We rent small industrial robots by the month to workshops that load machines and pack parts. We want a floor-standing six-axis arm of our own, and it will move to a new job every few weeks and get little care there.

1. Payload 5 kg, its centre up to 100 mm ahead of the tool face and 50 mm off its axis. Reach 900 mm from the base axis to the wrist centre.
2. The base turns at least 150° each way and the wrist bends at least 100° each way. The three main axes run at 150°/s or more, the wrist axes at 250°/s or more. Positions repeat within ±0.1 mm.
3. The forearm goes 400 mm deep into a 200 mm square machine opening, and can roll in there.
4. At most 1,000 mm tall with the upper arm upright and the forearm level. The base and its sockets stay within a 300 mm square. Two people lift it: 45 kg at most.
5. Our stands have four M12 bolts on a 175 mm square and two 8 mm dowels, 192 mm apart on the crosswise centreline. Tools fit ISO 9409-1-31.5-4-M5.
6. Our separate controllers take 230 V and 2 kW, and drive 200 V servos and 24 V brakes. Their leads end in bayonet plugs: shell 20 with 28 poles, shell 14 with 19. A 200 N tug on a lead does no harm.
7. With the power off, the loaded arm stays where it is. It still knows its position after a year unplugged.
8. Customers will run it into the ends of its travel. A hit at full speed and load leaves no damage.
9. Nothing outside that snags; wiped clean between rentals. Indoor use.
10. Our fitters change motors and belts with hand tools, and reset the axes without measuring equipment.
11. 500 a year, at a middle price.
12. The maker is a machine builder with machining, sheet metal, painting and assembly. Regular suppliers provide castings, forgings, extrusions, plastic and rubber parts, electronics and drive components.

# The design

**What the joints must hold**

I number the axes J1 to J6 from the floor up. The worst pose is the arm stretched out level. I split the 900 mm reach into a 35 mm offset at the shoulder, a 435 mm upper arm and 430 mm from elbow to wrist centre. The tool face lies 115 mm further on, and the payload may sit 100 mm beyond that. At J2 the payload therefore has a lever of 435 + 430 + 115 + 100 = 1,080 mm, which makes 53 N m. I estimate the links at another 90 N m, so J2 must hold about 143 N m. J3 sees about 54 N m by the same sum. At J5 the payload gives 5 × 9.81 × 0.22 = 11 N m, and about 12 N m with the wrist's own weight. J4 sees the same when the wrist is bent. J6 carries 5 × 9.81 × 0.05 = 2.5 N m.

**Where the cables go decides the layout**

Nothing may snag, so the harness runs inside and every joint up to J5 needs a way through.

At J1 a motor under the reducer would block the middle. I stand the motor behind it in the pedestal and drive a hollow reducer by belt, and the cables rise through a tube of 29 mm bore.

At J2 I weigh a one-sided arm against a fork. A one-sided arm needs a hollow reducer, and one of the right size is 142 mm across, while I want a shoulder barrel of 121 mm. With a fork, motor and reducer lie on the axis and drive the far cheek. The near cheek carries a hollow steel trunnion of 80 mm bore, which turns in the shoulder and lets nine cables through. The elbow repeats this with a 66 mm bore. The support bearings float by 1.5 mm, so they don't fight the reducers' own bearings.

In the wrist, the J6 motor reaches 22 mm behind the wrist centre, so J5's motor can't share that space. It lies across the forearm 129 mm behind the wrist centre and drives J5 by a 1:1 belt. This keeps the forearm 158 mm wide.

**Drives**

The ±0.1 mm asks for gears without noticeable backlash, so all six reducers are strain wave units. At J2 a flat size 32 unit gives about 96 N m, which is too little. The high-torque cased unit is 138 mm across and doesn't fit the barrel. I take its 110 mm component set on a separate 112 mm crossed roller bearing, which leaves 4.5 mm of barrel wall at the mouth.

| Axis | Motor | Ratio | Needed, N m | Rated, N m |
|---|---|---|---|---|
| J2 | 750 W | 100 | 143 | 167 |
| J3 | 400 W | 100 | 54 | 87 |
| J4 | 150 W | 80, belt 30:36 | 12 | 17 |
| J5 | 100 W | 80 | 12 | 15 |
| J6 | 100 W | 50 | 2.5 | 3.7 |

The J2 figure is the motor's: 2.39 × 100 × 0.7 = 167 N m. J1 carries no weight, only acceleration, and has 150 N m from a 750 W motor. The fastest motor is J4's, at 50 × 80 × 36/30 = 4,800 rpm of its 6,000. At J2's peak of 300 N m, each of the eight M10 output screws passes 300 / 0.0275 / 8 = 1.4 kN by friction.

**Castings and covers**

The six links are hollow, with bores that must line up. At 500 a year I sand-cast them in A356. Die casting would need six costly steel tools and couldn't core the closed hollow of the upper arm; milling from solid would turn most of the metal into chips. Walls are mostly 6 to 8 mm, with 1° of draft and 2.5 mm of stock on machined faces. They are heat-treated to T6, because as cast they would yield much sooner at the J2 and J3 stops.

The cheeks and the elbow's back stay open for assembly and are closed by moulded ABS covers. Thermoformed covers would be cheaper to tool but can't carry the screw tubes. One forearm cover fits both sides, so its mould makes 1,000 a year. Flush caps close the screw wells of the side covers. The elbow cover slopes at its four wells, so rubber plugs moulded to the slope fill them, and push-in plugs close the shoulder's four pad holes; left open, all eight would need a brush. Round the tool flange twelve M3 heads stand 3 mm proud and could catch a cloth, so a smooth rubber ring, 60 mm across, is stretched over the reducer's case and covers them.

Trunnions and tool flange are turned from C45. Motor plates are laser-cut aluminium with slots that give the belts 2 mm of adjustment each way.

**Running into the stops**

J1 travels ±170° and its stop stands at ±172°, which leaves 16° of the circle. I estimate 130 J at full speed, and stopping that gently takes some 55 mm, or 41° at 76 mm radius. Fixed buffers have no room for this. So a steel dog slides in a curved pocket of the pedestal between two urethane bars, and a lug in the shoulder takes it along. J3 has a dog in the upper arm that runs between two short bars in the elbow. J2 lands on a urethane pad at each end.

**Harness**

Each moving length is gripped at both ends, so joints twist cable and never pull on plugs. J1 has 500 mm free: 170 / 0.5 = 340° per metre. J4 has 540 mm, which gives 350°. J2 and J3 have at least 330 and 380 mm, about 330° each. The harness parts in the pedestal, the shoulder and behind J4, so an arm can be taken apart without cutting a cable.

A lithium cell behind the shoulder's lid keeps the encoders' turn counts. The lid lifts 75 mm with its leads plugged in, so the cell is changed with the supply on, but with the controller's stop pressed, which cuts off motors and brakes and leaves the encoders fed.

**Building and repairing it**

The shoulder is built up with both its reducers and bolted to the pedestal from below. The upper arm drops over it, and the J2 motor follows through the near cheek's opening. Forearm and wrist are built on the bench, joined to the elbow and hung in the upper fork. The arm's finished loom follows, with the trunnions slipped over it, and lid and covers close it all. A J2 or J3 motor comes out the same way, with the link propped. J1 to J5 have pairs of notches or holes for a 4 mm gauge, which set their zeros; at J6 a 4 mm notch lines up with the tool flange's 5 mm pin hole.

**Check against the brief**

The model that follows still lacks the thicker J2 pads and the J4 and J5 stops called for under point 8, the dowels' fit and slot under point 5, and the sunk or covered screw heads under point 9. It can't be released without them.

1. Payload: met by calculation, with J2 the tightest at 143 of 167 N m. Catalogue ratings need confirming before ordering. Reach: met, 900 mm.
2. Travel: met, ±170° and ±120°. Speed: met by calculation, 180 to 240°/s and 300 to 480°/s. Repeatability: to be tested.
3. Opening: met. The rolling forearm sweeps a 182 mm circle, and about 484 mm of it lies ahead of the elbow.
4. Height: met, 890 mm, or about 920 mm with the forearm rolled. Base: met, 233 × 210 mm with sockets; plugs and leads stick out behind. Mass: estimated at 37 to 40 kg, to be weighed.
5. Tool face: met, four M5 on a 31.5 mm circle in the face of a 40 mm spigot. Stand: the four 13.5 mm bolt holes on a 175 mm square fit. The two 8 mm dowel holes, 192 mm apart, have only the general tolerance, ±0.5 mm, so the foot may not go onto the dowels; they need a fit, and one must become a slot.
6. Sockets: met, shell 20 with 28 poles and shell 14 with 19. The motors' ratings add up to 2,250 W, so the 2 kW supply relies on them not all working hard at once; to be tested. Tug: four M3 screws in 3 mm steel share 200 N; to be tested.
7. Holding: met by calculation; J2's brake gives 3.2 × 100 = 320 N m against 143, J3's 1.5 × 100 = 150 against 54, J4's 0.48 × 80 × 36/30 = 46 and J5's 0.32 × 80 = 26 against 12, J6's 0.32 × 50 = 16 against 2.5. Memory: about 2.4 Ah / 0.2 mA = 16 months, to be tested.
8. Stops: missed at J2. I estimate 70 J there, which the short pads don't fully absorb, so a full-speed hit dents the castings. The pads must be thicker, and their seats in the arm recut so that they still land flat. This may cost J2 some travel; size and loss are to be worked out. J1 and J3 are to be tested. J4 and J5 miss it too: they have no mechanical stops, only the controller's limits, and an overrun strains their cables. Both must get buffered stops, sized for their energy; for a fixed one, J4's ±190° must shrink below ±180°. J6 turns freely.
9. Snagging: met for the cables, which run inside, and for the screws round the tool flange, which the ring covers. Missed behind the pedestal, where the two M4 heads that tension the J1 belt stand about 2 mm proud; they must be sunk or covered. Cleaning: missed in small places, as the zero notches need a brush; may they stay open for the gauge? The four screw wells in the J2 pads need one too, and the thicker pads must close them.
10. Service: met, but the J1 motor and belt are reached through the sole, with the robot off its stand, and the motors of J2, J3 and J6 need fresh liquid gasket. Unbolted with the arm stretched out, the robot tips over, so a label between the front floor bolts shows a folded pose to drive it to first: J2 at −30°, J3 at −50°, the wrist straight. By estimate the upper arm's 7 kg then lie 90 mm behind the base axis and the 13 kg beyond it 10 mm behind, so the whole 40 kg centre (7 × 90 + 13 × 10) / 40 = 19 mm behind the axis, on a foot that reaches 105 mm. The brakes keep it folded; its balance on the bare foot is to be checked.
11. Volume: the processes suit 500 a year. Price: not costed, which must be done before release.
12. Making: met; castings, mouldings, rubber, electronics and drives are bought, and machining, sheet metal work, painting and assembly are done in-house. Anodising, blackening and zinc plating must be sent out.

Other weak spots: there is no air or signal outlet for a tool, so a gripper's hose or lead would hang outside and could snag; do you need one inside? The M3 thread in the 8 mm motor shafts leaves 0.7 mm under the keyseat, which the motors' maker must approve. The castings' thick bearing rings may hide voids, so the first ones are to be sectioned.

design.py (build123d, millimetres) builds the pieces and their assembly, and ends with product, the parts list, where each made piece names the folder of its shop programs. Part 1 of 5:

FILE: design.py
"""Six-axis industrial arm, 5 kg payload, 900 mm reach: six cast links, six servo motors, six strain wave gears.

Every link is built about its own joint, with x forward, y across and z up. The near side (-y) carries the
harness, the far side (+y) the reducers and belts.
"""
import math
from functools import cache
from typing import NamedTuple

from build123d import *


X, Y, Z = Vector(1, 0, 0), Vector(0, 1, 0), Vector(0, 0, 1)
UPWARD = (Align.CENTER, Align.CENTER, Align.MIN)

# ---------------------------------------------------------------- axes
J2_OUT, J2_HIGH = 35, 350  # shoulder axis from the base axis and the floor
UPPER_ARM, ELBOW_OFFSET, FOREARM, HAND = 435, 45, 428, 115
LEAN = 24.5
J1_RANGE, J2_RANGE, J3_RANGE = (-170, 170), (-80, 135), (-60, 190)  # from upright and level; J2 forward, J3 up
J4_RANGE, J5_RANGE, J6_RANGE = (-190, 190), (-120, 120), (-360, 360)
OVERTRAVEL = 2  # the buffers stand so many degrees beyond a range
GAUGE, MARK_DEEP = 4, 5  # at each axis's zero a gauge of this width enters a pair of holes or notches across the joint

# ---------------------------------------------------------------- shop sizes
WALL, DRAFT, STOCK, BLEND, EDGE = 6, 1, 2.5, 5, 3  # sand castings
SHELL, SMALL_SHELL, SHELL_DRAFT = 3, 2.5, 1.5  # moulded covers
BLANK_DEEP, BLANK_RIB = 4, 0.2  # flush blanking caps hide the side covers' screws, and grip by a rib
PRY_NOTCH = (2, 1, 1.5)  # in each cap's rim, for a blade: width, reach, depth
FIT, LEAD_IN = 0.03, 0.5  # clearance of a pilot in its bore; chamfer at both
BREAK = 0.5  # chamfer on the cut edges that a hand meets
PRESS = 0.02  # interference of a bearing or pin in its seat; each also stands on a shoulder
FLOAT = 1.5  # end play of a support bearing's sliding ring; the lengths that set it stray 1.2 at most
PITCH = {3: 0.5, 4: 0.7, 5: 0.8, 6: 1, 8: 1.25, 10: 1.5}
TAP_DRILL = {3: 2.5, 4: 3.3, 5: 4.2, 6: 5, 8: 6.8, 10: 8.5}
CLEAR = {3: 3.4, 4: 4.5, 5: 5.5, 6: 6.6, 8: 9, 10: 11, 12: 13.5}
DRILL_POINT = 140
CAP_HEAD = {3: (5.5, 2.5), 4: (7, 3), 5: (8.5, 4), 6: (10, 5), 8: (13, 6), 10: (16, 8)}  # ISO 4762: head, key
BUTTON_HEAD = {3: (5.7, 1.65, 2), 4: (7.6, 2.2, 2.5), 6: (10.5, 3.3, 4)}  # ISO 7380: head, height, key
WASHER = {4: (4.3, 9, 0.8), 6: (6.4, 12, 1.6)}  # ISO 7089


class Holes(NamedTuple):
    """Holes that start at spots, on a face that looks along out. kind: drill, tap, ream or flat (a spot face)."""
    spots: list
    out: Vector
    d: float
    depth: float
    kind: str = "drill"
    through: bool = False


class Bore(NamedTuple):
    """A milled round: it rises from floor along out. A fit is finished to H7 and has a lead-in."""
    floor: Vector
    out: Vector
    d: float
    height: float
    fit: bool = False


class Pocket(NamedTuple):
    """A milled rectangle with round corners: it rises from its floor."""
    floor: Plane
    length: float
    width: float
    radius: float
    height: float


class Mark(NamedTuple):
    """A zero notch, as wide as the gauge: in a face that looks along out, it runs across the edge at start, along way."""
    start: Vector
    way: Vector
    out: Vector
    length: float = GAUGE
    depth: float = MARK_DEEP


class BoltCircle(NamedTuple):
    """A bolt circle."""
    pcd: float
    count: int
    thread: int
    start: float = 0

    def spots(self, centre, axis):
        u, v = (Y, Z) if abs(axis.X) else (X, Z) if abs(axis.Y) else (X, Y)
        turns = [math.radians(self.start + 360 * k / self.count) for k in range(self.count)]
        return [Vector(centre) + (u * math.cos(a) + v * math.sin(a)) * self.pcd / 2 for a in turns]

    def tapped(self, centre, out, depth, through=False):
        return Holes(self.spots(centre, out), out, self.thread, depth, "tap", through)

    def cleared(self, centre, out, depth):
        return Holes(self.spots(centre, out), out, CLEAR[self.thread], depth, "drill", True)


def polar(radius, degrees):
    return radius * math.cos(math.radians(degrees)), radius * math.sin(math.radians(degrees))


def side_polar(radius, degrees):
    """A place in the side view."""
    x, z = polar(radius, degrees)
    return Vector(x, 0, z)


def spot_faces(holes, d):
    """Takes the stock off the bosses in which some holes start."""
    return Holes([spot + holes.out * (STOCK + 0.5) for spot in holes.spots], holes.out, d, STOCK + 0.5, "flat")


def facing(point, out, x_dir=None):
    """The plane through a point that looks along out."""
    return Plane(origin=point, x_dir=x_dir or (Y if abs(out.X) > 0.5 else X), z_dir=out)


# ---------------------------------------------------------------- bought drives
class Servo(NamedTuple):
    """Flange, pilot and shaft diameter are the standard ones; the shaft's end is ordered short, keyed and tapped."""
    side: float  # of the square flange
    across: float  # over its corners
    flange: float
    pilot: float
    bolts: BoltCircle
    shaft: float
    shoulder: float  # where the hub stops, from the flange
    end: float
    key: float
    end_screw: int
    frame: float  # length of the stator frame
    rotor: tuple  # diameter, length
    bearing: tuple  # bore, outside, width
    brake: tuple  # diameter, length
    encoder: tuple
    socket: tuple  # place behind the frame, width, how far out from the axis


SERVO_750 = Servo(80, 103, 9, 70, BoltCircle(90, 4, 5, 45), 19, 11, 24, 6, 6, 68, (42, 40), (25, 42, 9), (60, 30), (46, 18), (7, 12, 39))
SERVO_400 = Servo(60, 79, 8, 50, BoltCircle(70, 4, 4, 45), 14, 12, 23, 5, 5, 66, (32, 42), (17, 30, 7), (48, 28), (40, 21), (7, 9, 31))
SERVO_100 = Servo(40, 53, 5, 30, BoltCircle(46, 4, 3, 45), 8, 10.5, 19, 3, 3, 50, (20, 30), (10, 19, 5), (38, 24), (34, 18), (19, 7, 24))
SERVO_150 = SERVO_100._replace(shoulder=6, end=14.5, frame=62, rotor=(20, 42))
MOTOR_PILOT, SOCKET_LENGTH, ENCODER_EDGE, O_RING = 2.5, 9, 7, 1.5
KEY = {3: (1.8, 1.4, 8), 5: (3, 2.3, 10), 6: (3.5, 2.8, 12)}  # DIN 6885, by width: depth in the shaft, depth in the hub, length
END_THREAD = {3: 7, 5: 11, 6: 11}  # depth of the thread in a shaft's end, by its size; M3 leaves 0.7 under the keyseat of an 8 mm shaft


class CupGear(NamedTuple):
    """Strain wave unit with a cup flexspline; z runs from the input face to the output face."""
    d: float
    case: float
    length: float
    spline: float  # pitch diameter
    cup: float
    output: float
    roller: float
    bore: float
    case_bolts: BoltCircle
    output_bolts: BoltCircle
    hub: float = 0  # top of the wave generator's hub, where the shaft screw bears
    face_seal: float = 0  # mean diameter of an O-ring in the input face
    flange: tuple = ()  # diameter, thickness


GEAR_J5 = CupGear(62, 24, 27, 43, 13, 38, 2.5, 0, BoltCircle(71, 6, 4, 30), BoltCircle(24, 6, 4), flange=(79, 6))
GEAR_J6 = CupGear(55, 23, 25, 35, 14, 39, 1.5, 11, BoltCircle(49, 12, 3), BoltCircle(31.5, 12, 3, 15), hub=12.5, face_seal=40)


class GearSet(NamedTuple):
    """High-torque strain wave component set, a spacer and a crossed roller bearing; z runs from the input face to the output face."""
    ring: tuple  # circular spline: diameter, length
    pilot: tuple
    spline: float  # pitch diameter
    cup: float  # to the flexspline's mounting face
    boss: tuple  # of the flexspline: diameter, thickness
    bore: float
    d: float  # the bearing
    outer: tuple  # where its outer ring begins and ends
    length: float
    output: float
    roller: float
    case_bolts: BoltCircle  # through the outer ring, the spacer and the circular spline
    cup_bolts: BoltCircle
    output_bolts: BoltCircle
    hub: float  # top of the wave generator's hub, where the shaft screw bears

    @property
    def case(self):
        return self.outer[1]

    @property
    def screw_seat(self):
        return self.case - self.case_bolts.thread - 0.5


# The cased units of this series, D138 and D107, don't go into shoulder and elbow; its component sets of sizes 32 and 25, D110 and D85, do
GEAR_J2 = GearSet((110, 14), (90, 3), 81, 42, (52, 3.2), 26, 112, (37.5, 58), 60, 76, 4, BoltCircle(100, 16, 5, 360 / 32), BoltCircle(40, 8, 8, 22.5), BoltCircle(55, 8, 10), 19)
GEAR_J3 = GearSet((85, 10), (67, 3), 63, 34, (40, 3), 20, 85, (30.5, 47), 49, 58, 3, BoltCircle(75, 16, 4, 360 / 32), BoltCircle(30, 8, 6, 22.5), BoltCircle(42, 8, 8), 18)
SPACER_PLAY, CUP_CLAMP, CUP_CLAMP_REACH = 0.2, 3, 4  # a clamp ring's flange, and how far its spigot enters the bearing
SEALING_CAP = (13, 4.5, 0.2)  # closes the way to the shaft screw in a centring plug: bore, length, interference


class HollowGear(NamedTuple):
    """Hollow-shaft strain wave unit; z runs from the seat of the circular spline to the output flange."""
    spline: float
    ring: tuple  # circular spline: diameter, length
    pilot: tuple
    flange: tuple
    boss: tuple
    shaft: tuple  # outside, bore, reach below the seat
    race: float
    roller: float
    ring_bolts: BoltCircle
    flange_bolts: BoltCircle
    tube_bolts: BoltCircle


GEAR_J1 = HollowGear(81, (115, 18), (85, 7), (142, 22), (100, 7), (45, 36, 18.5), 106, 4, BoltCircle(100, 12, 5, 15), BoltCircle(132, 12, 5, 15), BoltCircle(60, 4, 3))
GEAR_J4 = HollowGear(43, (64, 15), (45, 6), (80, 15), (58, 6), (25, 19, 20.5), 58, 2.5, BoltCircle(54, 12, 3, 15), BoltCircle(74, 12, 3, 15), BoltCircle(36, 4, 3))


class Belt(NamedTuple):
    """HTD belt from a motor's pulley to a reducer's."""
    pitch: float
    motor_teeth: int
    teeth: int
    length: float
    width: float
    cord: float  # from the pulley's tips to the pitch line
    back: float
    groove: tuple  # width, depth, radius of the tips
    face: float  # toothed length of a pulley
    rim: tuple  # flange: diameter, thickness

    @property
    def tip(self):
        return self.pitch * self.teeth / math.pi / 2 - self.cord

    @property
    def motor(self):
        """The same belt, on the motor's pulley."""
        return self._replace(teeth=self.motor_teeth)

    @property
    def centres(self):
        runs = self.length - self.pitch * (self.teeth + self.motor_teeth) / 2
        return round((runs + math.sqrt(runs ** 2 - 8 * (self.tip - self.motor.tip) ** 2)) / 4, 1)


BELT_J1 = Belt(5, 28, 36, 280, 9, 0.57, 1.7, (3, 2.1, 0.6), 12, (50, 2))
BELT_J4 = Belt(3, 30, 36, 180, 6, 0.38, 1.2, (2, 1.2, 0.25), 7.5, (36, 1.5))  # the step down makes up for the drag of the hollow shaft's seals
BELT_J5 = BELT_J4._replace(motor_teeth=34, teeth=34, length=360)
TENSION = 2  # a motor plate slides so far each way
J1_PULLEY_BOLTS, J1_PULLEY_COLLAR = BoltCircle(40.5, 6, 3), (50, 2)
J4_PULLEY, J4_PULLEY_HUB = (4.5, 9.5), (35, 8)  # length behind the shaft, length of the teeth; diameter, length
J1_DISC, SMALL_DISC = 3, 1.5  # the loose flanges, by which the shaft screws clamp the pulleys


class Trunnion(NamedTuple):
    """The hollow steel pin on the harness side of a fork, with its floating bearing."""
    bearing: tuple  # bore, outside, width
    bore: float
    pilot: float
    flange: tuple
    bolts: BoltCircle
    abutment: float = 0  # diameter of the shoulder against which the bearing is pressed; without one it slides on the pin

    @property
    def journal(self):
        return self.bearing[0] + (PRESS if self.abutment else -FIT)


# At J2 and J3 the trunnion comes out with its bearing, and leaves an opening in the cheek that the motor and the loom's plugs pass
TRUNNION_J2 = Trunnion((85, 110, 13), 80, 111, (123, 4), BoltCircle(117.5, 6, 3), 91)  # 6817
TRUNNION_J3 = Trunnion((70, 90, 10), 66, 91, (105, 4), BoltCircle(98, 6, 3, 30), 75)  # 6814
TRUNNION_J5 = Trunnion((35, 47, 7), 31, 38, (55, 3), BoltCircle(47, 4, 3, 45))  # 6807
TRUNNION_PILOT = 6  # length, at J2 and J3
LINER_WALL, LINER_PRESS, LINER_LIP, LINER_ROUNDS = 1.5, 0.08, (4, 5), (3, 2)  # the cables ride on a liner in each trunnion; lip: overlap, height; radii inside, outside
LINER_BARB, LINER_BARB_ROOM, LINER_BARB_LAND, LINER_NOSE = 0.4, 0.2, 0.3, 1.5  # at J2 and J3 a square barb snaps over the trunnion's inner end, and holds the liner in the cold too
HOLDER, HOLDER_SQUEEZE, HOLDER_SLIT, HOLDER_GAP = 5, 0.5, 1, 3  # a rubber disc grips the cables on the housing's side, so far behind the bearing
HOLDER_NOTCH = (14, HOLDER_GAP - FLOAT + HOLDER + 1)  # two behind the J3 bearing's seat key the disc: diameter, depth
PLUG_FLANGE, PLUG_REACH = 3, 6  # centring plugs of J2 and J3
TUBE_J1, TUBE_J4, TUBE_FLANGE = (33, 29, 82), (17, 14, 62), 3  # outside, bore, length
BRACKET, BRACKET_FOOT, BRACKET_SCREWS = (24, 1.5), 23.5, (12, 19.5)  # harness brackets: width, sheet; screws: span, distance from the leg
BRACKET_LEG, TIE = {"J1": 125, "J4": 62}, (3.6, 1)  # cable tie: width, thickness
TIES_AT = {"J1": {"plugs": 54, "cables": 118}, "J2": {"plugs": -16, "cables": 22}, "J4": {"cables": 10, "plugs": 55}}  # along the leg: one tie holds the parting plugs, one the jackets beside them
SHELF = (78, 24)  # across the J1 bracket's leg, under the plugs


class PlugPair(NamedTuple):
    """A latching wire-to-wire plug and its socket."""
    width: float
    thick: float
    poles: int
    pitch: float
    rating: str
    grams: float


WRIST_POWER_PLUG = PlugPair(20, 14, 18, 3, "600 V 8 A, contacts for 0.2 to 0.75 mm2", 10)  # J4 to J6
PLUGS = {
    "Base signal plug": PlugPair(20, 14, 18, 2, "screened, 60 V 2 A", 9),
    "Base power plug": PlugPair(39, 14, 14, 5.08, "600 V 16 A, contacts for 0.3 to 2.5 mm2", 24),  # J2, J3 and the arm's earth
    "Base wrist plug": WRIST_POWER_PLUG,
    "Shoulder power plug": PlugPair(10, 14, 6, 4.2, "600 V 9 A, contacts for 0.2 to 1.5 mm2", 6),  # J3
    "Shoulder wrist plug": WRIST_POWER_PLUG,
    "Forearm power plug": PlugPair(30, 10, 14, 4.2, "600 V 9 A, contacts for 0.2 to 1.5 mm2", 13),  # J5, J6 and the forearm's earth
    "Forearm signal plug": PlugPair(30, 7, 12, 2, "screened, 60 V 2 A", 6),
}
PLUG_LENGTH = 28
PLUG_ROWS = {  # under one tie: the joint, the row's middle across the leg, its plugs
    "J1 signal tie": ("J1", 32, ["Base signal plug"]),
    "J1 plug tie": ("J1", -10, ["Base power plug", "Base wrist plug"]),
    "J2 plug tie": ("J2", 0, ["Shoulder power plug", "Shoulder wrist plug"]),
}
J1_BUNDLE, J2_BUNDLE, J4_BUNDLE = 23, (19, 9.5), 10.5  # over the cables
BRACKET_SPOTS = [(s * BRACKET_SCREWS[0] / 2, BRACKET_SCREWS[1]) for s in (1, -1)]
TIE_NOTCH = (BRACKET[1], TIE[0] + 1)  # in both edges of a bracket: depth, width
TERMINAL = (8, 0.8, 4.5, 13)  # M4 ring terminal: ring, sheet, barrel, reach


class Socket(NamedTuple):
    """Square-flange bayonet socket with crimp contacts, to the shell sizes of MIL-C-26482."""
    flange: float
    holes: float
    front: float
    body: float
    contacts: tuple  # rings of (radius, count)

    @property
    def bolts(self):
        return BoltCircle(self.holes * math.sqrt(2), 4, 3, 45)


POWER_SOCKET = Socket(36.5, 29.4, 31.8, 30.2, ((11.5, 15), (7.5, 10), (2.6, 3)))  # shell 20
SIGNAL_SOCKET = Socket(28.6, 23, 22.2, 20.6, ((6.6, 12), (3.3, 6), (0, 1)))  # shell 14
SOCKET_FLANGE, SOCKET_FRONT, SOCKET_DEPTH = 2.3, 14, 13

# ---------------------------------------------------------------- pedestal
FOOT, FOOT_R, FOOT_PAD, FLOOR_BOLTS = 210, 14, 24, 175
PEDESTAL_HIGH, CROWN, CROWN_R = 215, 176, 72
SCOOP_TIP, SCOOP_ANGLE, SCOOP_R = 106, 60, 14  # along the diagonal
REAR, REAR_WIDE, REAR_HIGH, REAR_SHOULDER, REAR_EDGE, REAR_DRAFT = 114, 114, 213, 45, 10, 1.5
J1_SEAT, DECK = 205, 10
J1_MOTOR_FACE, J1_PLATE = 160, 8
J1_PLATE_OUTLINE = [(-99, 41), (-66, 41), (-45, 64), (2, 75), (21, 75)]  # one half
J1_PLATE_NOTCH = 40
J1_PLATE_SPOTS = [(x, s * y) for x, y in ((-36, 54), (10, 64)) for s in (1, -1)]
EARTH_SPOT = (64, 0)  # boss of the earth screw, level with the motor plate's
SOLE, HATCH_R, HATCH_BACK, HATCH_WIDE, HATCH_LEDGE = 13, 80, 103, 88, 8  # opening in the underside
BOTTOM_SHEET, BOTTOM_RECESS = 2, 4.5
PANEL_X, PANEL_Z, PANEL, PANEL_SCREWS, PANEL_WINDOW = -111, 38, (96, 58, 3), (80, 48), (88, 36)  # connector plate
SOCKET_Y = {POWER_SOCKET: 25, SIGNAL_SOCKET: -30}  # leaves 20 for the fingers between the coupling rings of their plugs
J1_BRACKET_ON_PANEL = (-4, 21.5)  # y, z of its bend
J1_JACK_X, J1_JACK_SPAN, J1_JACK_THREAD = -108, 48, 10  # two screws in the rear wall draw the motor plate back and tension the belt
# J1 stop: a steel dog slides in a curved pocket of the crown, between two urethane bars, and its tongue runs in the collar
STOP_POCKET_R, STOP_POCKET, STOP_POCKET_ANGLE, STOP_BOSS_R = 72.5, (18, 28), 135, 57  # width, depth; angle each way to its round ends
STOP_LIP, STOP_MOUTH_ANGLE, STOP_MOUTH_CORNER = (2.5, 4), 20, 4.5  # a lip on the outer wall keeps the bars down: reach, thickness; the dog goes in where it is left out
J1_DOG, J1_DOG_ANGLE, J1_TONGUE, STOP_R = (17.5, STOP_POCKET[1] + 1.5), 16, (9, 12, 9.5), 76.5  # width, height; angle each way; width, length, height
# Each greased bar is glued at its far end only. It takes the 130 J of arm, payload and drive at full speed and reach in 55 mm,
# a third of its length, with about 6 kN, and then fills 85% of its room
J1_BUFFER = (16, 20)  # width, height
J1_BUFFER_R = STOP_POCKET_R + STOP_POCKET[0] / 2 + STOP_LIP[0] - J1_BUFFER[0] / 2
STOP_FLOOR = PEDESTAL_HIGH - STOP_POCKET[1]
J1_MARK_WAY = Vector(*polar(1, 135))

FOOT_SPOTS = [(a * FLOOR_BOLTS / 2, b * FLOOR_BOLTS / 2) for a in (1, -1) for b in (1, -1)]
PEDESTAL_BOSSES = [*((Vector(x, y, J1_MOTOR_FACE + J1_PLATE), 19) for x, y in J1_PLATE_SPOTS), (Vector(*EARTH_SPOT, J1_MOTOR_FACE + J1_PLATE), 15)]
BOTTOM_BOLTS = BoltCircle(2 * HATCH_R + HATCH_LEDGE, 4, 3, 45)
PANEL_FACE = facing((PANEL_X, 0, PANEL_Z), -X)
PEDESTAL_BORES = {
    "top": Bore(Z * PEDESTAL_HIGH, Z, 200, STOCK + 1),
    "spline room": Bore(Z * J1_SEAT, Z, GEAR_J1.ring[0] + 3, PEDESTAL_HIGH - J1_SEAT),
    "pilot": Bore(Z * (J1_SEAT - DECK - STOCK - 1), Z, GEAR_J1.pilot[0], DECK + STOCK + 1, True),
    "screw seat": Bore(Z * (J1_SEAT - DECK), -Z, GEAR_J1.ring_bolts.pcd + 10, STOCK + 1),
}
PEDESTAL_POCKETS = {
    "panel seat": Pocket(PANEL_FACE, PANEL[0] + 1, PANEL[1] + 1, 5, 5),
    "panel window": Pocket(PANEL_FACE.offset(-10), *PANEL_WINDOW, 5, 10),
}
PEDESTAL_HOLES = {
    "floor bolt seats": Holes([Vector(x, y, FOOT_PAD + 3) for x, y in FOOT_SPOTS], Z, 25, 3, "flat"),
    "floor bolts": Holes([Vector(x, y, 0) for x, y in FOOT_SPOTS], -Z, CLEAR[12], FOOT_PAD + 2, through=True),
    "floor dowels": Holes([Y * s * (FOOT / 2 - 9) for s in (1, -1)], -Z, 8, 7, "ream"),
    "bottom plate": BOTTOM_BOLTS.tapped(Z * BOTTOM_RECESS, -Z, SOLE - BOTTOM_RECESS, True),
    "motor plate": Holes([Vector(x, y, J1_MOTOR_FACE + J1_PLATE) for x, y in J1_PLATE_SPOTS], -Z, 6, 13, "tap"),
    "earth": Holes([Vector(*EARTH_SPOT, J1_MOTOR_FACE + J1_PLATE)], -Z, 4, 9, "tap"),
    "J1 spline": GEAR_J1.ring_bolts.cleared(Z * J1_SEAT, Z, DECK),
    "belt tension": Holes([Vector(J1_JACK_X, s * J1_JACK_SPAN / 2, J1_MOTOR_FACE + J1_PLATE / 2) for s in (1, -1)], -X, CLEAR[4], WALL, through=True),
    "panel": Holes([PANEL_FACE.from_local_coords((a * PANEL_SCREWS[0] / 2, b * PANEL_SCREWS[1] / 2)) for a in (1, -1) for b in (1, -1)], -X, 4, HATCH_LEDGE, "tap", True),
}
PEDESTAL_HOLES |= {"plate bosses": spot_faces(PEDESTAL_HOLES["motor plate"], 20), "earth boss": spot_faces(PEDESTAL_HOLES["earth"], 16),
                   "tension screw seats": spot_faces(PEDESTAL_HOLES["belt tension"], 9)}
PEDESTAL_MARK = Mark(J1_MARK_WAY * (CROWN / 2) + Z * PEDESTAL_HIGH, J1_MARK_WAY, Z, 2 * GAUGE, 3)

# ---------------------------------------------------------------- shoulder
COLLAR_D, COLLAR_BOTTOM, COLLAR_TOP, COLLAR_EDGE = 174, 217, 265, 13
COLLAR_CREASE, CREASE = 239.5, 1  # a V round the collar, under the side pads: height, depth
BARREL_R, HOUSING_HALF = 60.5, 84  # shoulder and elbow are equally wide
COLUMN_BACK, COLUMN_FRONT, COLUMN_HALF, COLUMN_BOTTOM, COLUMN_EDGE = -82, 52, 66, 238, 20
RIB_FRONT, RIB_HALF, RIB_BOTTOM, RIB_EDGE = 86, 48, 249, 15
SIDE_PAD, SIDE_PAD_Z, SIDE_PAD_Y, SIDE_PAD_HOLES = (46, 20), 253, 90, 25
SLOPE_ANGLE, SLOPE_OUT = 140, 59  # the column's back slope: its normal, and its distance from J2
LID_DOWN, LID, LID_WINDOW, LID_FRAME = 65, (90, 76, 2), (66, 58), 9
LID_GASKET, GASKET_RECESS = (74, 66, 2), 1.4  # the lid seats on metal and squeezes the foam by 30%
COLLAR_ROOM, STOP_LUG, J1_STOP_GROOVE = 159, (20, 26), (11, 10)  # the dog's tongue runs in a groove that ends on each side of a cast lug
SHOULDER_DECK = 262
FORK_HALF = 86  # inner faces of the upper arm's cheeks
J2_WALL = 8
SHOULDER_EARTH = (0, -46)  # on the motor's wall, from J2
TIE_PLATE_X, TIE_PLATE_ENDS, TIE_PLATE_REACH = -32, (-23, 27), 23.5  # it lies across the J1 pilot, under the lid; its screws stand so far behind
J2_MARK = side_polar(60, 120)

J2_CENTRE = Vector(J2_OUT, 0, J2_HIGH)
J1_OUTPUT = J1_SEAT + GEAR_J1.ring[1] + GEAR_J1.flange[1]
J2_SEAT = FORK_HALF - GEAR_J2.length
J2_MOTOR_FACE, J2_SPLINE_END = J2_SEAT - J2_WALL, J2_SEAT + GEAR_J2.ring[1] - 2
J2_ROOM_END = HOUSING_HALF - TRUNNION_J2.bearing[2] - J2_WALL
TIE_PLATE = facing((TIE_PLATE_X, 0, SHOULDER_DECK), Z, -X)
TIE_PLATE_SPOTS = [(TIE_PLATE_REACH, s * BRACKET_SCREWS[0] / 2) for s in (1, -1)]
SLOPE_NORMAL = Vector(polar(1, SLOPE_ANGLE)[0], 0, polar(1, SLOPE_ANGLE)[1])
SLOPE_DOWN = Vector(-SLOPE_NORMAL.Z, 0, SLOPE_NORMAL.X)
LID_SEAT = Plane(origin=J2_CENTRE + SLOPE_NORMAL * (SLOPE_OUT - 2) + SLOPE_DOWN * LID_DOWN, x_dir=Y, z_dir=SLOPE_NORMAL)
LID_SPOTS = [(a * (LID[0] / 2 - 5), b * (LID[1] / 2 - 6)) for a in (1, -1) for b in (1, 0, -1)]
SHOULDER_BORES = {
    "rim": Bore(Z * COLLAR_BOTTOM, -Z, COLLAR_D + 2, STOCK + 1),
    "collar": Bore(Z * J1_OUTPUT, -Z, GEAR_J1.flange[0] + 2, J1_OUTPUT - COLLAR_BOTTOM),
    "J1 pilot": Bore(Z * (SHOULDER_DECK + 1), -Z, GEAR_J1.boss[0], SHOULDER_DECK + 1 - J1_OUTPUT, True),
    "far face": Bore(J2_CENTRE + Y * HOUSING_HALF, Y, 2 * BARREL_R + 4, STOCK + 1),
    "reducer": Bore(J2_CENTRE + Y * J2_SPLINE_END, Y, GEAR_J2.d, HOUSING_HALF - J2_SPLINE_END, True),
    "spline": Bore(J2_CENTRE + Y * J2_SEAT, Y, GEAR_J2.ring[0], J2_SPLINE_END - J2_SEAT + LEAD_IN, True),
    "near face": Bore(J2_CENTRE - Y * HOUSING_HALF, -Y, 2 * BARREL_R + 4, STOCK + 1),
    "bearing": Bore(J2_CENTRE - Y * (HOUSING_HALF - TRUNNION_J2.bearing[2] - FLOAT), -Y, TRUNNION_J2.bearing[1], TRUNNION_J2.bearing[2] + FLOAT, True),
    "motor way": Bore(J2_CENTRE - Y * (J2_ROOM_END - 1), -Y, SERVO_750.across + 2, HOUSING_HALF - J2_ROOM_END + 1),
    "motor seat": Bore(J2_CENTRE + Y * J2_MOTOR_FACE, -Y, SERVO_750.across + 1, STOCK + 1),
    "motor pilot": Bore(J2_CENTRE + Y * (J2_SEAT + 1), -Y, SERVO_750.pilot, J2_WALL + 1, True),
}
SHOULDER_MARKS = {
    "J1 zero": Mark(J1_MARK_WAY * (COLLAR_D / 2) + Z * COLLAR_BOTTOM, J1_MARK_WAY, -Z),
    "J2 zero": Mark(J2_CENTRE + J2_MARK + Y * HOUSING_HALF, J2_MARK.normalized(), Y),
}
SHOULDER_POCKETS = {
    "lid seat": Pocket(LID_SEAT, LID[0] + 1, LID[1] + 1, 5.5, 6),
    "gasket recess": Pocket(LID_SEAT.offset(-GASKET_RECESS), LID_GASKET[0] + 0.5, LID_GASKET[1] + 0.5, 9.5, GASKET_RECESS),
    "lid window": Pocket(LID_SEAT.offset(-LID_FRAME - 1), *LID_WINDOW, 5.5, LID_FRAME + 1),
}
SHOULDER_HOLES = {
    "J1 flange": GEAR_J1.flange_bolts.tapped(Z * J1_OUTPUT, -Z, 10),
    "J2 case": GEAR_J2.case_bolts.tapped(J2_CENTRE + Y * J2_SEAT, Y, J2_WALL + STOCK, True),
    "J2 motor": SERVO_750.bolts.tapped(J2_CENTRE + Y * J2_SEAT, Y, J2_WALL, True),
    "earth": Holes([J2_CENTRE + Vector(SHOULDER_EARTH[0], J2_SEAT, SHOULDER_EARTH[1])], Y, 4, J2_WALL, "tap", True),
    "far pad": Holes([Vector(s * SIDE_PAD_HOLES / 2, SIDE_PAD_Y, SIDE_PAD_Z) for s in (1, -1)], Y, 6, 9, "tap"),
    "near pad": Holes([Vector(s * SIDE_PAD_HOLES / 2, -SIDE_PAD_Y, SIDE_PAD_Z) for s in (1, -1)], -Y, 6, 9, "tap"),
    "tie plate": Holes([TIE_PLATE.from_local_coords(p) for p in TIE_PLATE_SPOTS], Z, 3, 8, "tap"),
    "lid": Holes([LID_SEAT.from_local_coords(p) for p in LID_SPOTS], SLOPE_NORMAL, 3, 6, "tap"),
}

# ---------------------------------------------------------------- battery board, behind the shoulder's lid
BOARD, BOARD_AT, BOARD_SCREWS, STANDOFF = (64, 36, 1.6), -9, (56, 28), (4.2, 8)
CELL, CELL_AT = (14.5, 50.5), (-6, 19)
BOARD_SPOTS = [(a * BOARD_SCREWS[0] / 2, b * BOARD_SCREWS[1] / 2) for a in (1, -1) for b in (1, -1)]
BOARD_PLUGS = {joint: (16 * (k % 3 - 1), -7.5 * (k // 3) - 5) for k, joint in enumerate(("J2", "J3", "J4", "J5", "J6", "J1"))} | {"trunk": (0, 13), "cell": (-26, 4)}
PLUG_HIGH = 6

# ---------------------------------------------------------------- upper arm
ARM_BACK, ARM_FRONT, HUB_J2, HUB_J3 = -83, 15, 66, 57  # side view at the covers' seam
BACK_STRAIGHT, FRONT_STRAIGHT = (80, 240), (118, 270)
ARM_SEAM, ARM_COVER, ARM_COVER_EDGE = 112, 26, 24
CHEEK_INSIDE, CHEEK_FLOOR, HUB_FACE = 87.5, 94, 97
WEB_BOTTOM, WEB_BOTTOM_BACK, WEB_CORNER, WEB_TOP, WEB_U = 96, -18, 8, 276, 45
ARM_MIDDLE = (ARM_BACK + ARM_FRONT) / 2
ARM_POSTS = [(-30, 82), (ARM_MIDDLE, 180), (ARM_MIDDLE, 277), (-22, 358)]  # cover screws
ARM_POST, ARM_BOSS = 14, 10
ARM_CLAMP = 130  # one clamp, which leaves J2 and J3 each their free length of cable
CLAMP, CLAMP_SPAN, CLAMP_PAD, CLAMP_HIGH = (78, 12, 2), 68, (56, 12, 5), 7.5  # the foam pad is squeezed 1.5 by an encoder cable
ARM_EARTH = (-66, 76)
WEB_WINDOW, WEB_WINDOWS = (56, 44), [(ARM_MIDDLE, 230)]  # core openings
ARM_TOOLING = [(ARM_MIDDLE + s * 20, z) for s in (1, -1) for z in (146, 262)]  # holes by which the casting is held on the mill
# J2 stops: two urethane pads on the web meet the shoulder's rib and its back squarely
J2_BUFFER, J2_BUFFER_PLATE, J2_BUFFER_SCREWS = (64, 22, 16), 3, 40  # width, length, height; its steel back; span
J2_BUFFER_DOWN = (84, 53)  # where they land below the axis: front, back
# J3 stop: the blade of a steel dog in the far cheek runs in a groove of the elbow, between two urethane bars
J3_STOP_R, J3_STOP_GROOVE, J3_STOP_CORNER, J3_STOP_SEAT = 48.5, (11, 13.5), 3.2, 100  # width, depth
J3_DOG_FLANGE, J3_DOG_SCREWS, J3_DOG_PILOT, J3_BLADE, J3_BLADE_ANGLE = (48, 24, 5), 36, 22, 10, 9.5  # blade: width; angle each way
# The dog stands forward in the cheek, so that both bars are squeezed in the elbow's thick top corner; its flange lies along the cheek's rim
J3_DOG_PLACE, J3_DOG_TURN, J3_DOG_CORNER = 292, 62, 11  # in the side view: angle about J3, slant of the flange; radius of its corners
J3_BUFFER, J3_BUFFER_ANGLE = (10, 12), 38  # width, height; each greased bar is glued at its far end only
J3_SWELL, J3_SWELL_ANGLE = 3, 20  # at both ends the groove is so much wider, over this angle: there a bar has room to swell
J3_GAUGE_HOLES = TRUNNION_J3.bolts._replace(thread=GAUGE, start=0)  # in the trunnion's flange, whichever way it goes on
J3_MARK = side_polar(J3_GAUGE_HOLES.pcd / 2, 300)


def buffer_seat(angle, wall, down):
    """A pad's seat on the web: with the arm at angle, its face lies on the shoulder's upright wall at x = wall."""
    forward, side = side_polar(1, angle), math.copysign(1, wall)
    return facing(forward * (wall - J2_OUT + side * J2_BUFFER[2]) + side_polar(down, angle - 90), forward * -side, Y)


J2_BUFFER_SEATS = [buffer_seat(J2_RANGE[1] + OVERTRAVEL, RIB_FRONT, J2_BUFFER_DOWN[0]), buffer_seat(J2_RANGE[0] - OVERTRAVEL, COLUMN_BACK, J2_BUFFER_DOWN[1])]
J2_BUFFER_SPOTS = [(s * J2_BUFFER_SCREWS / 2, 0) for s in (1, -1)]
J3_ON_ARM = Z * UPPER_ARM
J3_DOG_SEAT = facing(J3_ON_ARM + Y * J3_STOP_SEAT + side_polar(J3_STOP_R, J3_DOG_PLACE), Y, side_polar(1, J3_DOG_TURN))
J3_DOG_SPOTS = [(s * J3_DOG_SCREWS / 2, 0) for s in (1, -1)]
ARM_POCKETS = {"J3 dog seat": Pocket(J3_DOG_SEAT, J3_DOG_FLANGE[0] + 3, J3_DOG_FLANGE[1] + 3, J3_DOG_CORNER + 1.5, STOCK + 1)}
ARM_BORES = {"J3 dog": Bore(J3_DOG_SEAT.origin - Y * (J3_STOP_SEAT - CHEEK_INSIDE + 1), Y, J3_DOG_PILOT, J3_STOP_SEAT - CHEEK_INSIDE + 1, True)}
for joint, centre, gear, trunnion in (("J2", Vector(), GEAR_J2, TRUNNION_J2), ("J3", J3_ON_ARM, GEAR_J3, TRUNNION_J3)):
    ARM_BORES |= {
        f"{joint} output pad": Bore(centre + Y * FORK_HALF, -Y, gear.output + 2, STOCK + 1),
        f"{joint} plug seat": Bore(centre + Y * HUB_FACE, Y, gear.output + 4, STOCK + 1),
        f"{joint} plug": Bore(centre + Y * (FORK_HALF - STOCK - 1), Y, gear.bore, HUB_FACE - FORK_HALF + STOCK + 1, True),
        f"{joint} trunnion seat": Bore(centre - Y * HUB_FACE, -Y, trunnion.flange[0] + 1, ARM_SEAM - HUB_FACE),
        f"{joint} trunnion": Bore(centre - Y * FORK_HALF, -Y, trunnion.pilot, HUB_FACE - FORK_HALF, True),
    }
ARM_HOLES = {
    "J2 output": GEAR_J2.output_bolts.cleared(Y * HUB_FACE, Y, HUB_FACE - FORK_HALF + STOCK),
    "J3 output": GEAR_J3.output_bolts.cleared(J3_ON_ARM + Y * HUB_FACE, Y, HUB_FACE - FORK_HALF + STOCK),
    "J3 dog": Holes([J3_DOG_SEAT.from_local_coords(p) for p in J3_DOG_SPOTS], Y, 6, J3_STOP_SEAT - CHEEK_INSIDE, "tap", True),
    "J2 zero": Holes([J2_MARK + Y * CHEEK_FLOOR], Y, GAUGE, CHEEK_FLOOR - CHEEK_INSIDE, "ream", True),
    "J3 zero": Holes([J3_ON_ARM + J3_MARK - Y * HUB_FACE], -Y, GAUGE, HUB_FACE - CHEEK_INSIDE, "ream", True),
    "J2 trunnion": TRUNNION_J2.bolts.tapped(-Y * HUB_FACE, -Y, HUB_FACE - CHEEK_INSIDE, True),
    "J3 trunnion": TRUNNION_J3.bolts.tapped(J3_ON_ARM - Y * HUB_FACE, -Y, HUB_FACE - CHEEK_INSIDE, True),
    "clamp": Holes([Vector(ARM_MIDDLE + s * CLAMP_SPAN / 2, -CHEEK_FLOOR - CLAMP_HIGH, ARM_CLAMP) for s in (1, -1)], -Y, 4, 8, "tap"),
    "earth": Holes([Vector(ARM_EARTH[0], -CHEEK_FLOOR - CLAMP_HIGH, ARM_EARTH[1])], -Y, 4, 10, "tap"),
    **{f"{end} buffer": Holes([seat.from_local_coords(p) for p in J2_BUFFER_SPOTS], seat.z_dir, 4, WALL + 4, "tap", True) for end, seat in zip(("front", "back"), J2_BUFFER_SEATS)},
}
for side, out in (("far", Y), ("near", -Y)):
    ARM_HOLES[f"{side} tooling"] = Holes([Vector(x, 0, z) + out * CHEEK_FLOOR for x, z in ARM_TOOLING], out, CLEAR[6], CHEEK_FLOOR - CHEEK_INSIDE + 1, through=True)
    ARM_HOLES[f"{side} boss seats"] = Holes([Vector(x, 0, z) + out * ARM_SEAM for x, z in ARM_POSTS], out, ARM_BOSS + 0.5, 2, "flat")
    ARM_HOLES[f"{side} cover"] = Holes([Vector(x, 0, z) + out * (ARM_SEAM - 2) for x, z in ARM_POSTS], out, 4, 11, "tap")
ARM_HOLES |= {"clamp bosses": spot_faces(ARM_HOLES["clamp"], 12), "earth boss": spot_faces(ARM_HOLES["earth"], 12)}

# ---------------------------------------------------------------- elbow
ELBOW_R, ELBOW_TOP, ELBOW_TOP_BACK, ELBOW_BACK, ELBOW_BACK_Z, ELBOW_EDGE = 57, 103, -45, -86, (-19, 54), 4
ELBOW_SIDE = 8  # side walls
ELBOW_SEAM, ELBOW_SLOT, ELBOW_HATCH = -47, 68, (126, 124, 34)  # hatch: width, height, height of its middle
ELBOW_COVER_SPOTS = [(s * 60, z) for s in (1, -1) for z in (-27, 84)]
NECK_RING, NECK_RING_END, NECK_NOSE = 104, 73, 91
J4_SEAT, J4_WALL, J3_WALL = 61, 9, 8
J4_MOTOR_FACE, J4_MOTOR_ANGLE, SMALL_PLATE = 30.5, 171, 5
J4_PLATE_OUTLINE = [(-63, 31.5), (-18.5, 31.5), (-18.5, 64), (36, 64), (36, 79), (4, 87), (-48, 87), (-63, 72)]
J4_PLATE_SPOTS = [(-40, 81), (-8, 81), (26, 71)]
ELBOW_EARTH = (-35, 0)  # on the motor's wall, from J3

J4_CENTRE = Z * ELBOW_OFFSET
J3_SEAT = FORK_HALF - GEAR_J3.length
J3_MOTOR_FACE = J3_SEAT - J3_WALL
J4_MOTOR_AT = J4_CENTRE + Vector(J4_MOTOR_FACE, *polar(BELT_J4.centres, J4_MOTOR_ANGLE))
J3_HOLDER_FACE = HOUSING_HALF - TRUNNION_J3.bearing[2] - HOLDER_GAP - HOLDER
J3_STOP_FLOOR, J3_STOP_BEYOND = HOUSING_HALF - J3_STOP_GROOVE[1], OVERTRAVEL + J3_BLADE_ANGLE
J3_STOP_ARC = (J3_DOG_PLACE - J3_RANGE[1] - J3_STOP_BEYOND, J3_DOG_PLACE - J3_RANGE[0] + J3_STOP_BEYOND)  # the faces of the groove's two buffers
J3_STOP_ENDS = (J3_STOP_ARC[0] - J3_BUFFER_ANGLE, J3_STOP_ARC[1] + J3_BUFFER_ANGLE)
ELBOW_BORES = {
    "reducer": Bore(Y * J3_SEAT, Y, GEAR_J3.d, J3_STOP_FLOOR - J3_SEAT, True),
    "reducer mouth": Bore(Y * J3_STOP_FLOOR, Y, GEAR_J3.d + 3, J3_STOP_GROOVE[1]),
    "bearing": Bore(-Y * (HOUSING_HALF - TRUNNION_J3.bearing[2] - FLOAT), -Y, TRUNNION_J3.bearing[1], TRUNNION_J3.bearing[2] + FLOAT, True),
    "motor way": Bore(-Y * (J3_HOLDER_FACE - 1), -Y, SERVO_400.across + 5, HOUSING_HALF - J3_HOLDER_FACE + 1),
    "motor seat": Bore(Y * J3_MOTOR_FACE, -Y, SERVO_400.across + 4, STOCK + 1),
    "motor pilot": Bore(Y * (J3_SEAT + 1), -Y, SERVO_400.pilot, J3_WALL + 1, True),
    "ring face": Bore(J4_CENTRE + X * NECK_RING_END, X, NECK_RING + 2, STOCK + 1),
    "ring": Bore(J4_CENTRE + X * J4_SEAT, X, NECK_NOSE + 2, NECK_RING_END - J4_SEAT),
    "J4 pilot": Bore(J4_CENTRE + X * (J4_SEAT - J4_WALL - STOCK - 1), X, GEAR_J4.pilot[0], J4_WALL + STOCK + 1, True),
    "screw seat": Bore(J4_CENTRE + X * (J4_SEAT - J4_WALL), -X, GEAR_J4.ring_bolts.pcd + 7, J4_SEAT - J4_WALL + SERVO_400.side / 2),  # and the way to it, past the J3 motor's wall
}
HOLDER_NOTCH_SPOTS = [X * s * ((TRUNNION_J3.bearing[1] - HOLDER_NOTCH[0]) / 2 - 0.3) for s in (1, -1)]
HOLDER_NOTCHES = {f"holder notch {k + 1}": Bore(ELBOW_BORES["bearing"].floor + Y * HOLDER_NOTCH[1] + spot, -Y, *HOLDER_NOTCH) for k, spot in enumerate(HOLDER_NOTCH_SPOTS)}
ELBOW_BORES |= HOLDER_NOTCHES
ELBOW_MARK = Mark(J4_CENTRE + X * NECK_RING_END + Y * (NECK_RING / 2 - 1), Y, X)
ELBOW_HOLES = {
    "J3 case": GEAR_J3.case_bolts.tapped(Y * J3_SEAT, Y, J3_WALL + STOCK, True),
    "J3 motor": SERVO_400.bolts.tapped(Y * J3_SEAT, Y, J3_WALL, True),
    "earth": Holes([Vector(ELBOW_EARTH[0], J3_SEAT, ELBOW_EARTH[1])], Y, 4, J3_WALL, "tap", True),
    "J3 zero": Holes([J3_MARK - Y * HOUSING_HALF], -Y, GAUGE, MARK_DEEP, "ream"),
    "J4 spline": GEAR_J4.ring_bolts.cleared(J4_CENTRE + X * J4_SEAT, X, J4_WALL),
    "motor plate": Holes([Vector(J4_MOTOR_FACE + SMALL_PLATE, y, z) for y, z in J4_PLATE_SPOTS], -X, 4, 12, "tap"),
    "cover": Holes([Vector(ELBOW_SEAM, y, z) for y, z in ELBOW_COVER_SPOTS], -X, 3, 8, "tap"),
}
ELBOW_HOLES["plate bosses"] = spot_faces(ELBOW_HOLES["motor plate"], 12)

# ---------------------------------------------------------------- forearm, about the wrist centre
NECK_D, NECK_GAP, NOSE_LENGTH = 100, 1, 10
FORK_R, FORK_SEAM, FORK_COVER, FORK_CHAMFER = 49, 62, 17, 4
FORK_TAIL, FORK_TAIL_R, FORK_BACK = -166, 100, -240  # where the sides begin to sweep in, their radius, and where they end
FACET_START, FACET_ANGLE, COVER_END = -207, 36, -226
CROTCH, FORK_INSIDE, FORK_FLOOR, FORK_SEAT, FORK_RIM = -85, 41.5, 50, 52, 5
BELLY, BELLY_HALF = (-168, -80, 9), 44  # from, to, depth
FORK_COVER_SPOTS = [(x, s * z) for x, z in ((-186, 37), (-80, 39), (-30, 39)) for s in (1, -1)]
J5_PLATE, J5_PLATE_SCREWS, J5_WINDOW = (88, 48), (70, 28), (54, 44)
FORK_WINDOW, FORK_WINDOW_X, FORK_CLAMP_X, FORK_BRACKET_X, FORK_EARTH = (50, 36), -166, -128, -183, (-158, 31)  # harness
J5_MARK = X * 34
NECK_FLANGE = 12

NECK_START = NECK_RING_END + NECK_GAP - FOREARM
NOSE_END = NECK_START - NOSE_LENGTH
J4_OUTPUT = J4_SEAT + GEAR_J4.ring[1] + GEAR_J4.flange[1] - FOREARM
J5_MOTOR_AT = Vector(-BELT_J5.centres, FORK_SEAT, 0)
J5_PLATE_SPOTS = [(a * J5_PLATE_SCREWS[0] / 2, b * J5_PLATE_SCREWS[1] / 2) for a in (1, -1) for b in (1, -1)]
FOREARM_BORES = {
    "nose face": Bore(X * NOSE_END, -X, NECK_D + 2, STOCK + 1),
    "J4 room": Bore(X * J4_OUTPUT, -X, GEAR_J4.flange[0] + 2, J4_OUTPUT - NOSE_END),
    "J4 pilot": Bore(X * (J4_OUTPUT + NECK_FLANGE + 1), -X, GEAR_J4.boss[0], NECK_FLANGE + 1, True),
    "reducer seat": Bore(Y * FORK_SEAT, Y, GEAR_J5.flange[0] + 3, STOCK + 1),
    "reducer": Bore(Y * (FORK_INSIDE - 1), Y, GEAR_J5.d, FORK_SEAT - FORK_INSIDE + 1, True),
    "stub seat": Bore(-Y * FORK_SEAT, -Y, TRUNNION_J5.flange[0] + 4, STOCK + 1),
    "stub": Bore(-Y * (FORK_INSIDE - 1), -Y, TRUNNION_J5.pilot, FORK_SEAT - FORK_INSIDE + 1, True),
}
FORK_BRACKET = facing((FORK_BRACKET_X, -FORK_SEAT - BRACKET[1], 0), Y, -Z)  # its leg reaches in through the window

FOREARM_POCKETS = {
    "plate seat": Pocket(facing(J5_MOTOR_AT, Y), J5_PLATE[0] + 8, J5_PLATE[1] + 6, 8, STOCK + 1),
    "bracket seat": Pocket(facing((FORK_BRACKET_X - BRACKET_FOOT + 10, -FORK_SEAT, 0), -Y), BRACKET[0] + 4, BRACKET[0] + 8, 7, STOCK + 1),
}
FOREARM_MARK = Mark(X * NECK_START + Y * (NECK_D / 2), Y, -X)
FOREARM_HOLES = {
    "J4 flange": GEAR_J4.flange_bolts.tapped(X * J4_OUTPUT, -X, NECK_FLANGE, True),
    "J5 case": GEAR_J5.case_bolts.tapped(Y * FORK_SEAT, Y, FORK_SEAT - FORK_INSIDE, True),
    "motor plate": Holes([J5_MOTOR_AT + Vector(x, 0, z) for x, z in J5_PLATE_SPOTS], Y, 4, FORK_SEAT - FORK_INSIDE, "tap", True),
    "stub": TRUNNION_J5.bolts.tapped(-Y * FORK_SEAT, -Y, FORK_SEAT - FORK_INSIDE, True),
    "clamp": Holes([Vector(FORK_CLAMP_X, -FORK_FLOOR - CLAMP_HIGH, s * CLAMP_SPAN / 2) for s in (1, -1)], -Y, 4, 8, "tap"),
    "earth": Holes([Vector(FORK_EARTH[0], -FORK_FLOOR - CLAMP_HIGH, FORK_EARTH[1])], -Y, 4, 8, "tap"),
    "bracket": Holes([FORK_BRACKET.from_local_coords((x, y, BRACKET[1])) for x, y in BRACKET_SPOTS], -Y, 3, FORK_SEAT - FORK_INSIDE, "tap", True),
    "J5 zero": Holes([J5_MARK - Y * FORK_FLOOR], -Y, GAUGE, FORK_FLOOR - FORK_INSIDE, "ream", True),
    "far cover": Holes([Vector(x, FORK_SEAM, z) for x, z in FORK_COVER_SPOTS], Y, 3, 9, "tap"),
    "near cover": Holes([Vector(x, -FORK_SEAM, z) for x, z in FORK_COVER_SPOTS], -Y, 3, 9, "tap"),
}
FOREARM_HOLES |= {"clamp bosses": spot_faces(FOREARM_HOLES["clamp"], 12), "earth boss": spot_faces(FOREARM_HOLES["earth"], 12)}

# ---------------------------------------------------------------- wrist
WRIST_R, WRIST_HALF, NOSE, NOSE_R, NOSE_FACE = 39, 39.5, 74, 17, 75
WRIST_ROOM, WRIST_BORE, WRIST_WALL = (51, 62), 57, 6
J6_PLATE, J6_SPIGOT, J6_RECESS, J6_PLATE_BOLTS = 7, 5, 3.5, BoltCircle(77, 4, 4, 45)
TOOL_SPIGOT, TOOL_BASE, TOOL_RECESS, TOOL_PIN = 40, (42.5, 5.5), (20, 6), 5  # ISO 9409-1-31.5-4-M5
TOOL_BOLTS = BoltCircle(31.5, 4, 5, 45)
TOOL_PILOT = 6  # in the reducer's bore, which an O-ring at its middle seals
J6_RING, J6_RING_SQUEEZE = (60, 6, 1.5), 0.4  # a rubber ring covers the heads of the case screws: diameter, grip on the case, lid

J5_INPUT = FORK_SEAT + GEAR_J5.flange[1]
J5_OUTPUT = J5_INPUT - GEAR_J5.length
J6_MOTOR_FACE, J6_SEAT = NOSE_FACE - J6_SPIGOT, NOSE_FACE + J6_PLATE - J6_RECESS
TOOL_THICK = HAND - J6_SEAT - GEAR_J6.length
WRIST_BORES = {
    "motor room": Bore(X * (WRIST_R - 3), X, WRIST_BORE, NOSE_FACE - WRIST_R + 3, True),
    "far face": Bore(Y * WRIST_HALF, Y, 2 * WRIST_R + 2, STOCK + 1),
    "reducer room": Bore(Y * (J5_OUTPUT + 2), Y, GEAR_J5.d + 2, WRIST_HALF - J5_OUTPUT - 2),
    "output pilot": Bore(Y * J5_OUTPUT, Y, GEAR_J5.output, 2, True),
    "near face": Bore(-Y * WRIST_HALF, -Y, 2 * WRIST_R + 2, STOCK + 1),
    "bearing": Bore(-Y * (WRIST_HALF - TRUNNION_J5.bearing[2]), -Y, TRUNNION_J5.bearing[1] - PRESS, TRUNNION_J5.bearing[2], True),
    "ring relief": Bore(-Y * (WRIST_HALF - TRUNNION_J5.bearing[2] - FLOAT), -Y, TRUNNION_J5.bearing[1] - 5, FLOAT),
}
WRIST_HOLES = {
    "J6 plate": J6_PLATE_BOLTS.tapped(X * NOSE_FACE, X, 11),
    "screw seat": Holes([-Y * WRIST_HALF], -Y, 33, WRIST_HALF + J5_OUTPUT - WRIST_WALL, "flat"),
    "J5 output": GEAR_J5.output_bolts.cleared(Y * J5_OUTPUT, Y, WRIST_WALL + STOCK),
    "J5 zero": Holes([J5_MARK - Y * WRIST_HALF], -Y, GAUGE, MARK_DEEP, "ream"),
}


# ================================================================ features
def turned(profile):
    """A solid of revolution about z, from (radius, z) corners; a third number rounds its corner."""
    with BuildPart() as part:
        with BuildSketch(Plane.XZ) as section:
            with BuildLine():
                Polyline(*[corner[:2] for corner in profile], close=True)
            make_face()
            for r, z, radius in (corner for corner in profile if len(corner) > 2):
                fillet(section.vertices().sort_by_distance((r, z))[0], radius)
        revolve(axis=Axis.Z)
    return part.part


def ring_profile(bore_d, outside, low, high):
    return [(bore_d / 2, low), (outside / 2, low), (outside / 2, high), (bore_d / 2, high)]


def point_length(d):
    return d / 2 / math.tan(math.radians(DRILL_POINT / 2))


def drilled_depth(holes):
    """How deep the drill's full diameter goes: past the thread or the reamed length of a blind hole."""
    return holes.depth + (0 if holes.through else 2 * PITCH[holes.d] if holes.kind == "tap" else 1 if holes.kind == "ream" else 0)


def drill(*patterns):
    for holes in patterns:
        r, core = holes.d / 2, (TAP_DRILL[holes.d] if holes.kind == "tap" else holes.d - 0.2 * (holes.kind == "ream")) / 2
        deep = drilled_depth(holes)
        if holes.through or holes.kind == "flat":
            tip = [(0, -deep)]
        else:
            tip = [(core, -holes.depth), (core, -deep)] * (deep > holes.depth) + [(0, -deep - point_length(2 * core))]
        hole = turned([(0, 0), (r, 0), (r, -holes.depth), *tip])
        add([facing(spot, holes.out) * hole for spot in holes.spots], mode=Mode.SUBTRACT)


def countersink(*patterns):
    """Breaks the mouths of holes."""
    for holes in patterns:
        r = holes.d / 2 + BREAK
        add([facing(spot, holes.out) * turned([(0, 0), (r, 0), (0, -r)]) for spot in holes.spots], mode=Mode.SUBTRACT)


def break_round(face, d):
    """Chamfers the outer edge of a faced round."""
    add(facing(face.floor, face.out) * turned([(d / 2 - BREAK, 0), (d / 2 + BREAK, -2 * BREAK), (d / 2 + BREAK, 0)]), mode=Mode.SUBTRACT)


def face_at(part, point, out):
    """A part's largest flat face in the plane through a point."""
    return part.faces().filter_by(facing(point, out)).filter_by(lambda face: abs((face.center() - point).dot(out)) < 0.01).sort_by(SortBy.AREA)[-1]


def bore(*bores):
    for b in bores:
        r = b.d / 2
        mouth = [(r, b.height - LEAD_IN), (r + LEAD_IN, b.height)] if b.fit else [(r, b.height)]
        add(facing(b.floor, b.out) * turned([(0, 0), (r, 0), *mouth, (0, b.height)]), mode=Mode.SUBTRACT)


def rounded_rectangle(length, width, radius):
    with BuildSketch() as sketch:
        RectangleRounded(length, width, radius)
    return sketch.sketch


def pocket(*pockets):
    for p in pockets:
        extrude(p.floor * rounded_rectangle(p.length, p.width, p.radius), p.height, mode=Mode.SUBTRACT)


def slot(length, width):
    with BuildSketch() as sketch:
        SlotCenterToCenter(length, width)
    return sketch.sketch


def mark(*marks):
    for m in marks:
        extrude(facing(m.start + m.way * m.length / 2, -m.out, m.way) * slot(m.length, GAUGE), m.depth, mode=Mode.SUBTRACT)


def sector(radius, width, start, end, corner=0):
    """A piece of a ring about the origin, between two angles."""
    with BuildSketch() as sketch:
        with BuildLine():
            arcs = [CenterArc((0, 0), radius + s * width / 2, start, end - start) for s in (1, -1)]
            for place in (0, 1):
                Line(arcs[0] @ place, arcs[1] @ place)
        make_face()
        if corner:
            fillet(sketch.vertices(), corner)
    return sketch.sketch


def curved_slot(radius, width, angle):
    """A slot about the origin, whose round ends lie at angle to each side of x."""
    with BuildSketch() as sketch:
        with BuildLine(mode=Mode.PRIVATE):
            way = CenterArc((0, 0), radius, -angle, 2 * angle)
        SlotArc(way, width)
    return sketch.sketch


def rod(start, out, d, length, mode=Mode.ADD, taper=0):
    """A round boss or core from start along out; taper is its draft."""
    add(facing(start, out) * turned([(0, 0), (d / 2, 0), (d / 2 - length * math.tan(math.radians(taper)), length), (0, length)]), mode=mode)


def slab(point, out, mode=Mode.SUBTRACT):
    """Faces off all that lies beyond a plane."""
    with Locations(facing(point, out)):
        Box(1500, 1500, 300, align=UPWARD, mode=mode)


def tapered(outline, height, taper):
    """An outline on z = 0, drawn up with draft."""
    solid = Solid.extrude_taper(outline.face(), Z * height, taper)
    return solid if solid.center().Z > 0 else solid.mirror(Plane.XY)


def drafted(side_view, half, edge=0):
    """A side view (x, z), drawn out to y = +-half with draft from the parting at y = 0."""
    with BuildPart() as part:
        add(Plane.XZ * tapered(side_view, half, DRAFT))
        if edge:
            fillet(part.faces().sort_by(Axis.Y)[0].edges(), edge)
        mirror(about=Plane.XZ)
    return part.part


def rounded_polygon(corners, radius):
    with BuildSketch() as sketch:
        Polygon(*corners, align=None)
        if radius:
            fillet(sketch.vertices(), radius)
    return sketch.sketch


def blend_in(builder, solid, radius, mode=Mode.ADD):
    """Adds or cuts a solid, and rounds the edges where it meets what was there."""
    before = builder.part
    add(solid, mode=mode)
    if radius:
        fillet([e for e in new_edges(before, solid, combined=builder.part) if abs(e.center().Z + STOCK) > 0.01], radius)


# ================================================================ pedestal
def scoop_outline(inset):
    tip, (back, side) = SCOOP_TIP - inset / math.sin(math.radians(SCOOP_ANGLE)), polar(60, SCOOP_ANGLE)
    with BuildSketch() as sketch:
        Polygon((tip, 0), (tip + back, -side), (tip + 70, -side), (tip + 70, side), (tip + back, side), align=None)
        fillet(sketch.vertices().sort_by(Axis.X)[0], SCOOP_R + inset)
    return sketch.sketch


def rear_housing(inset):
    back, half, top, lean = inset - REAR, REAR_WIDE / 2 - inset, REAR_HIGH - inset, REAR_HIGH * math.tan(math.radians(REAR_DRAFT))
    with BuildPart() as part:
        with BuildSketch(Plane.XZ) as side:
            Polygon((back, -STOCK), (0, -STOCK), (0, top), (back + lean, top), align=None)
            fillet(side.vertices().group_by(Axis.Y)[-1].sort_by(Axis.X)[0], REAR_SHOULDER - inset)
        extrude(amount=half + 1, both=True)
        for hand in (1, -1):
            slab(Y * hand * half, Vector(0, hand * REAR_HIGH, lean).normalized())
        fillet([e for e in part.edges() if abs(e.center().Y) > 10 and e.center().X < -10 and e.center().Z > 0], REAR_EDGE - inset)
    return part.part


@cache
def pedestal_skin(inset=0):
    """A square foot that blends into a round crown, with scooped corners and the motor's housing behind."""
    with BuildPart() as part:
        with BuildSketch(Plane.XY.offset(-STOCK)):
            RectangleRounded(FOOT - 2 * inset, FOOT - 2 * inset, FOOT_R - inset)
        with BuildSketch(Plane.XY.offset(PEDESTAL_HIGH + STOCK)):
            RectangleRounded(CROWN - 2 * inset, CROWN - 2 * inset, CROWN_R - inset)
        loft(ruled=True)
        with BuildPart(mode=Mode.PRIVATE) as scoop:
            extrude(Plane.XY.offset(PEDESTAL_HIGH + 5) * scoop_outline(inset + 3.5), -(PEDESTAL_HIGH + 5 - (0 if inset else FOOT_PAD + 2)), taper=DRAFT)
        for corner in PolarLocations(0, 4, 45):
            blend_in(part, corner * scoop.part, 0 if inset else EDGE, Mode.SUBTRACT)
        blend_in(part, rear_housing(inset), 0 if inset else EDGE)
    return part.part


def hatch_outline(grow=0):
    with BuildSketch() as sketch:
        Circle(HATCH_R)
        Rectangle(HATCH_BACK, HATCH_WIDE, align=(Align.MAX, Align.CENTER))
        fillet(sketch.vertices().filter_by(lambda v: abs(v.Y) > 1), HATCH_LEDGE + 2)
        if grow:
            offset(amount=grow)
    return sketch.sketch
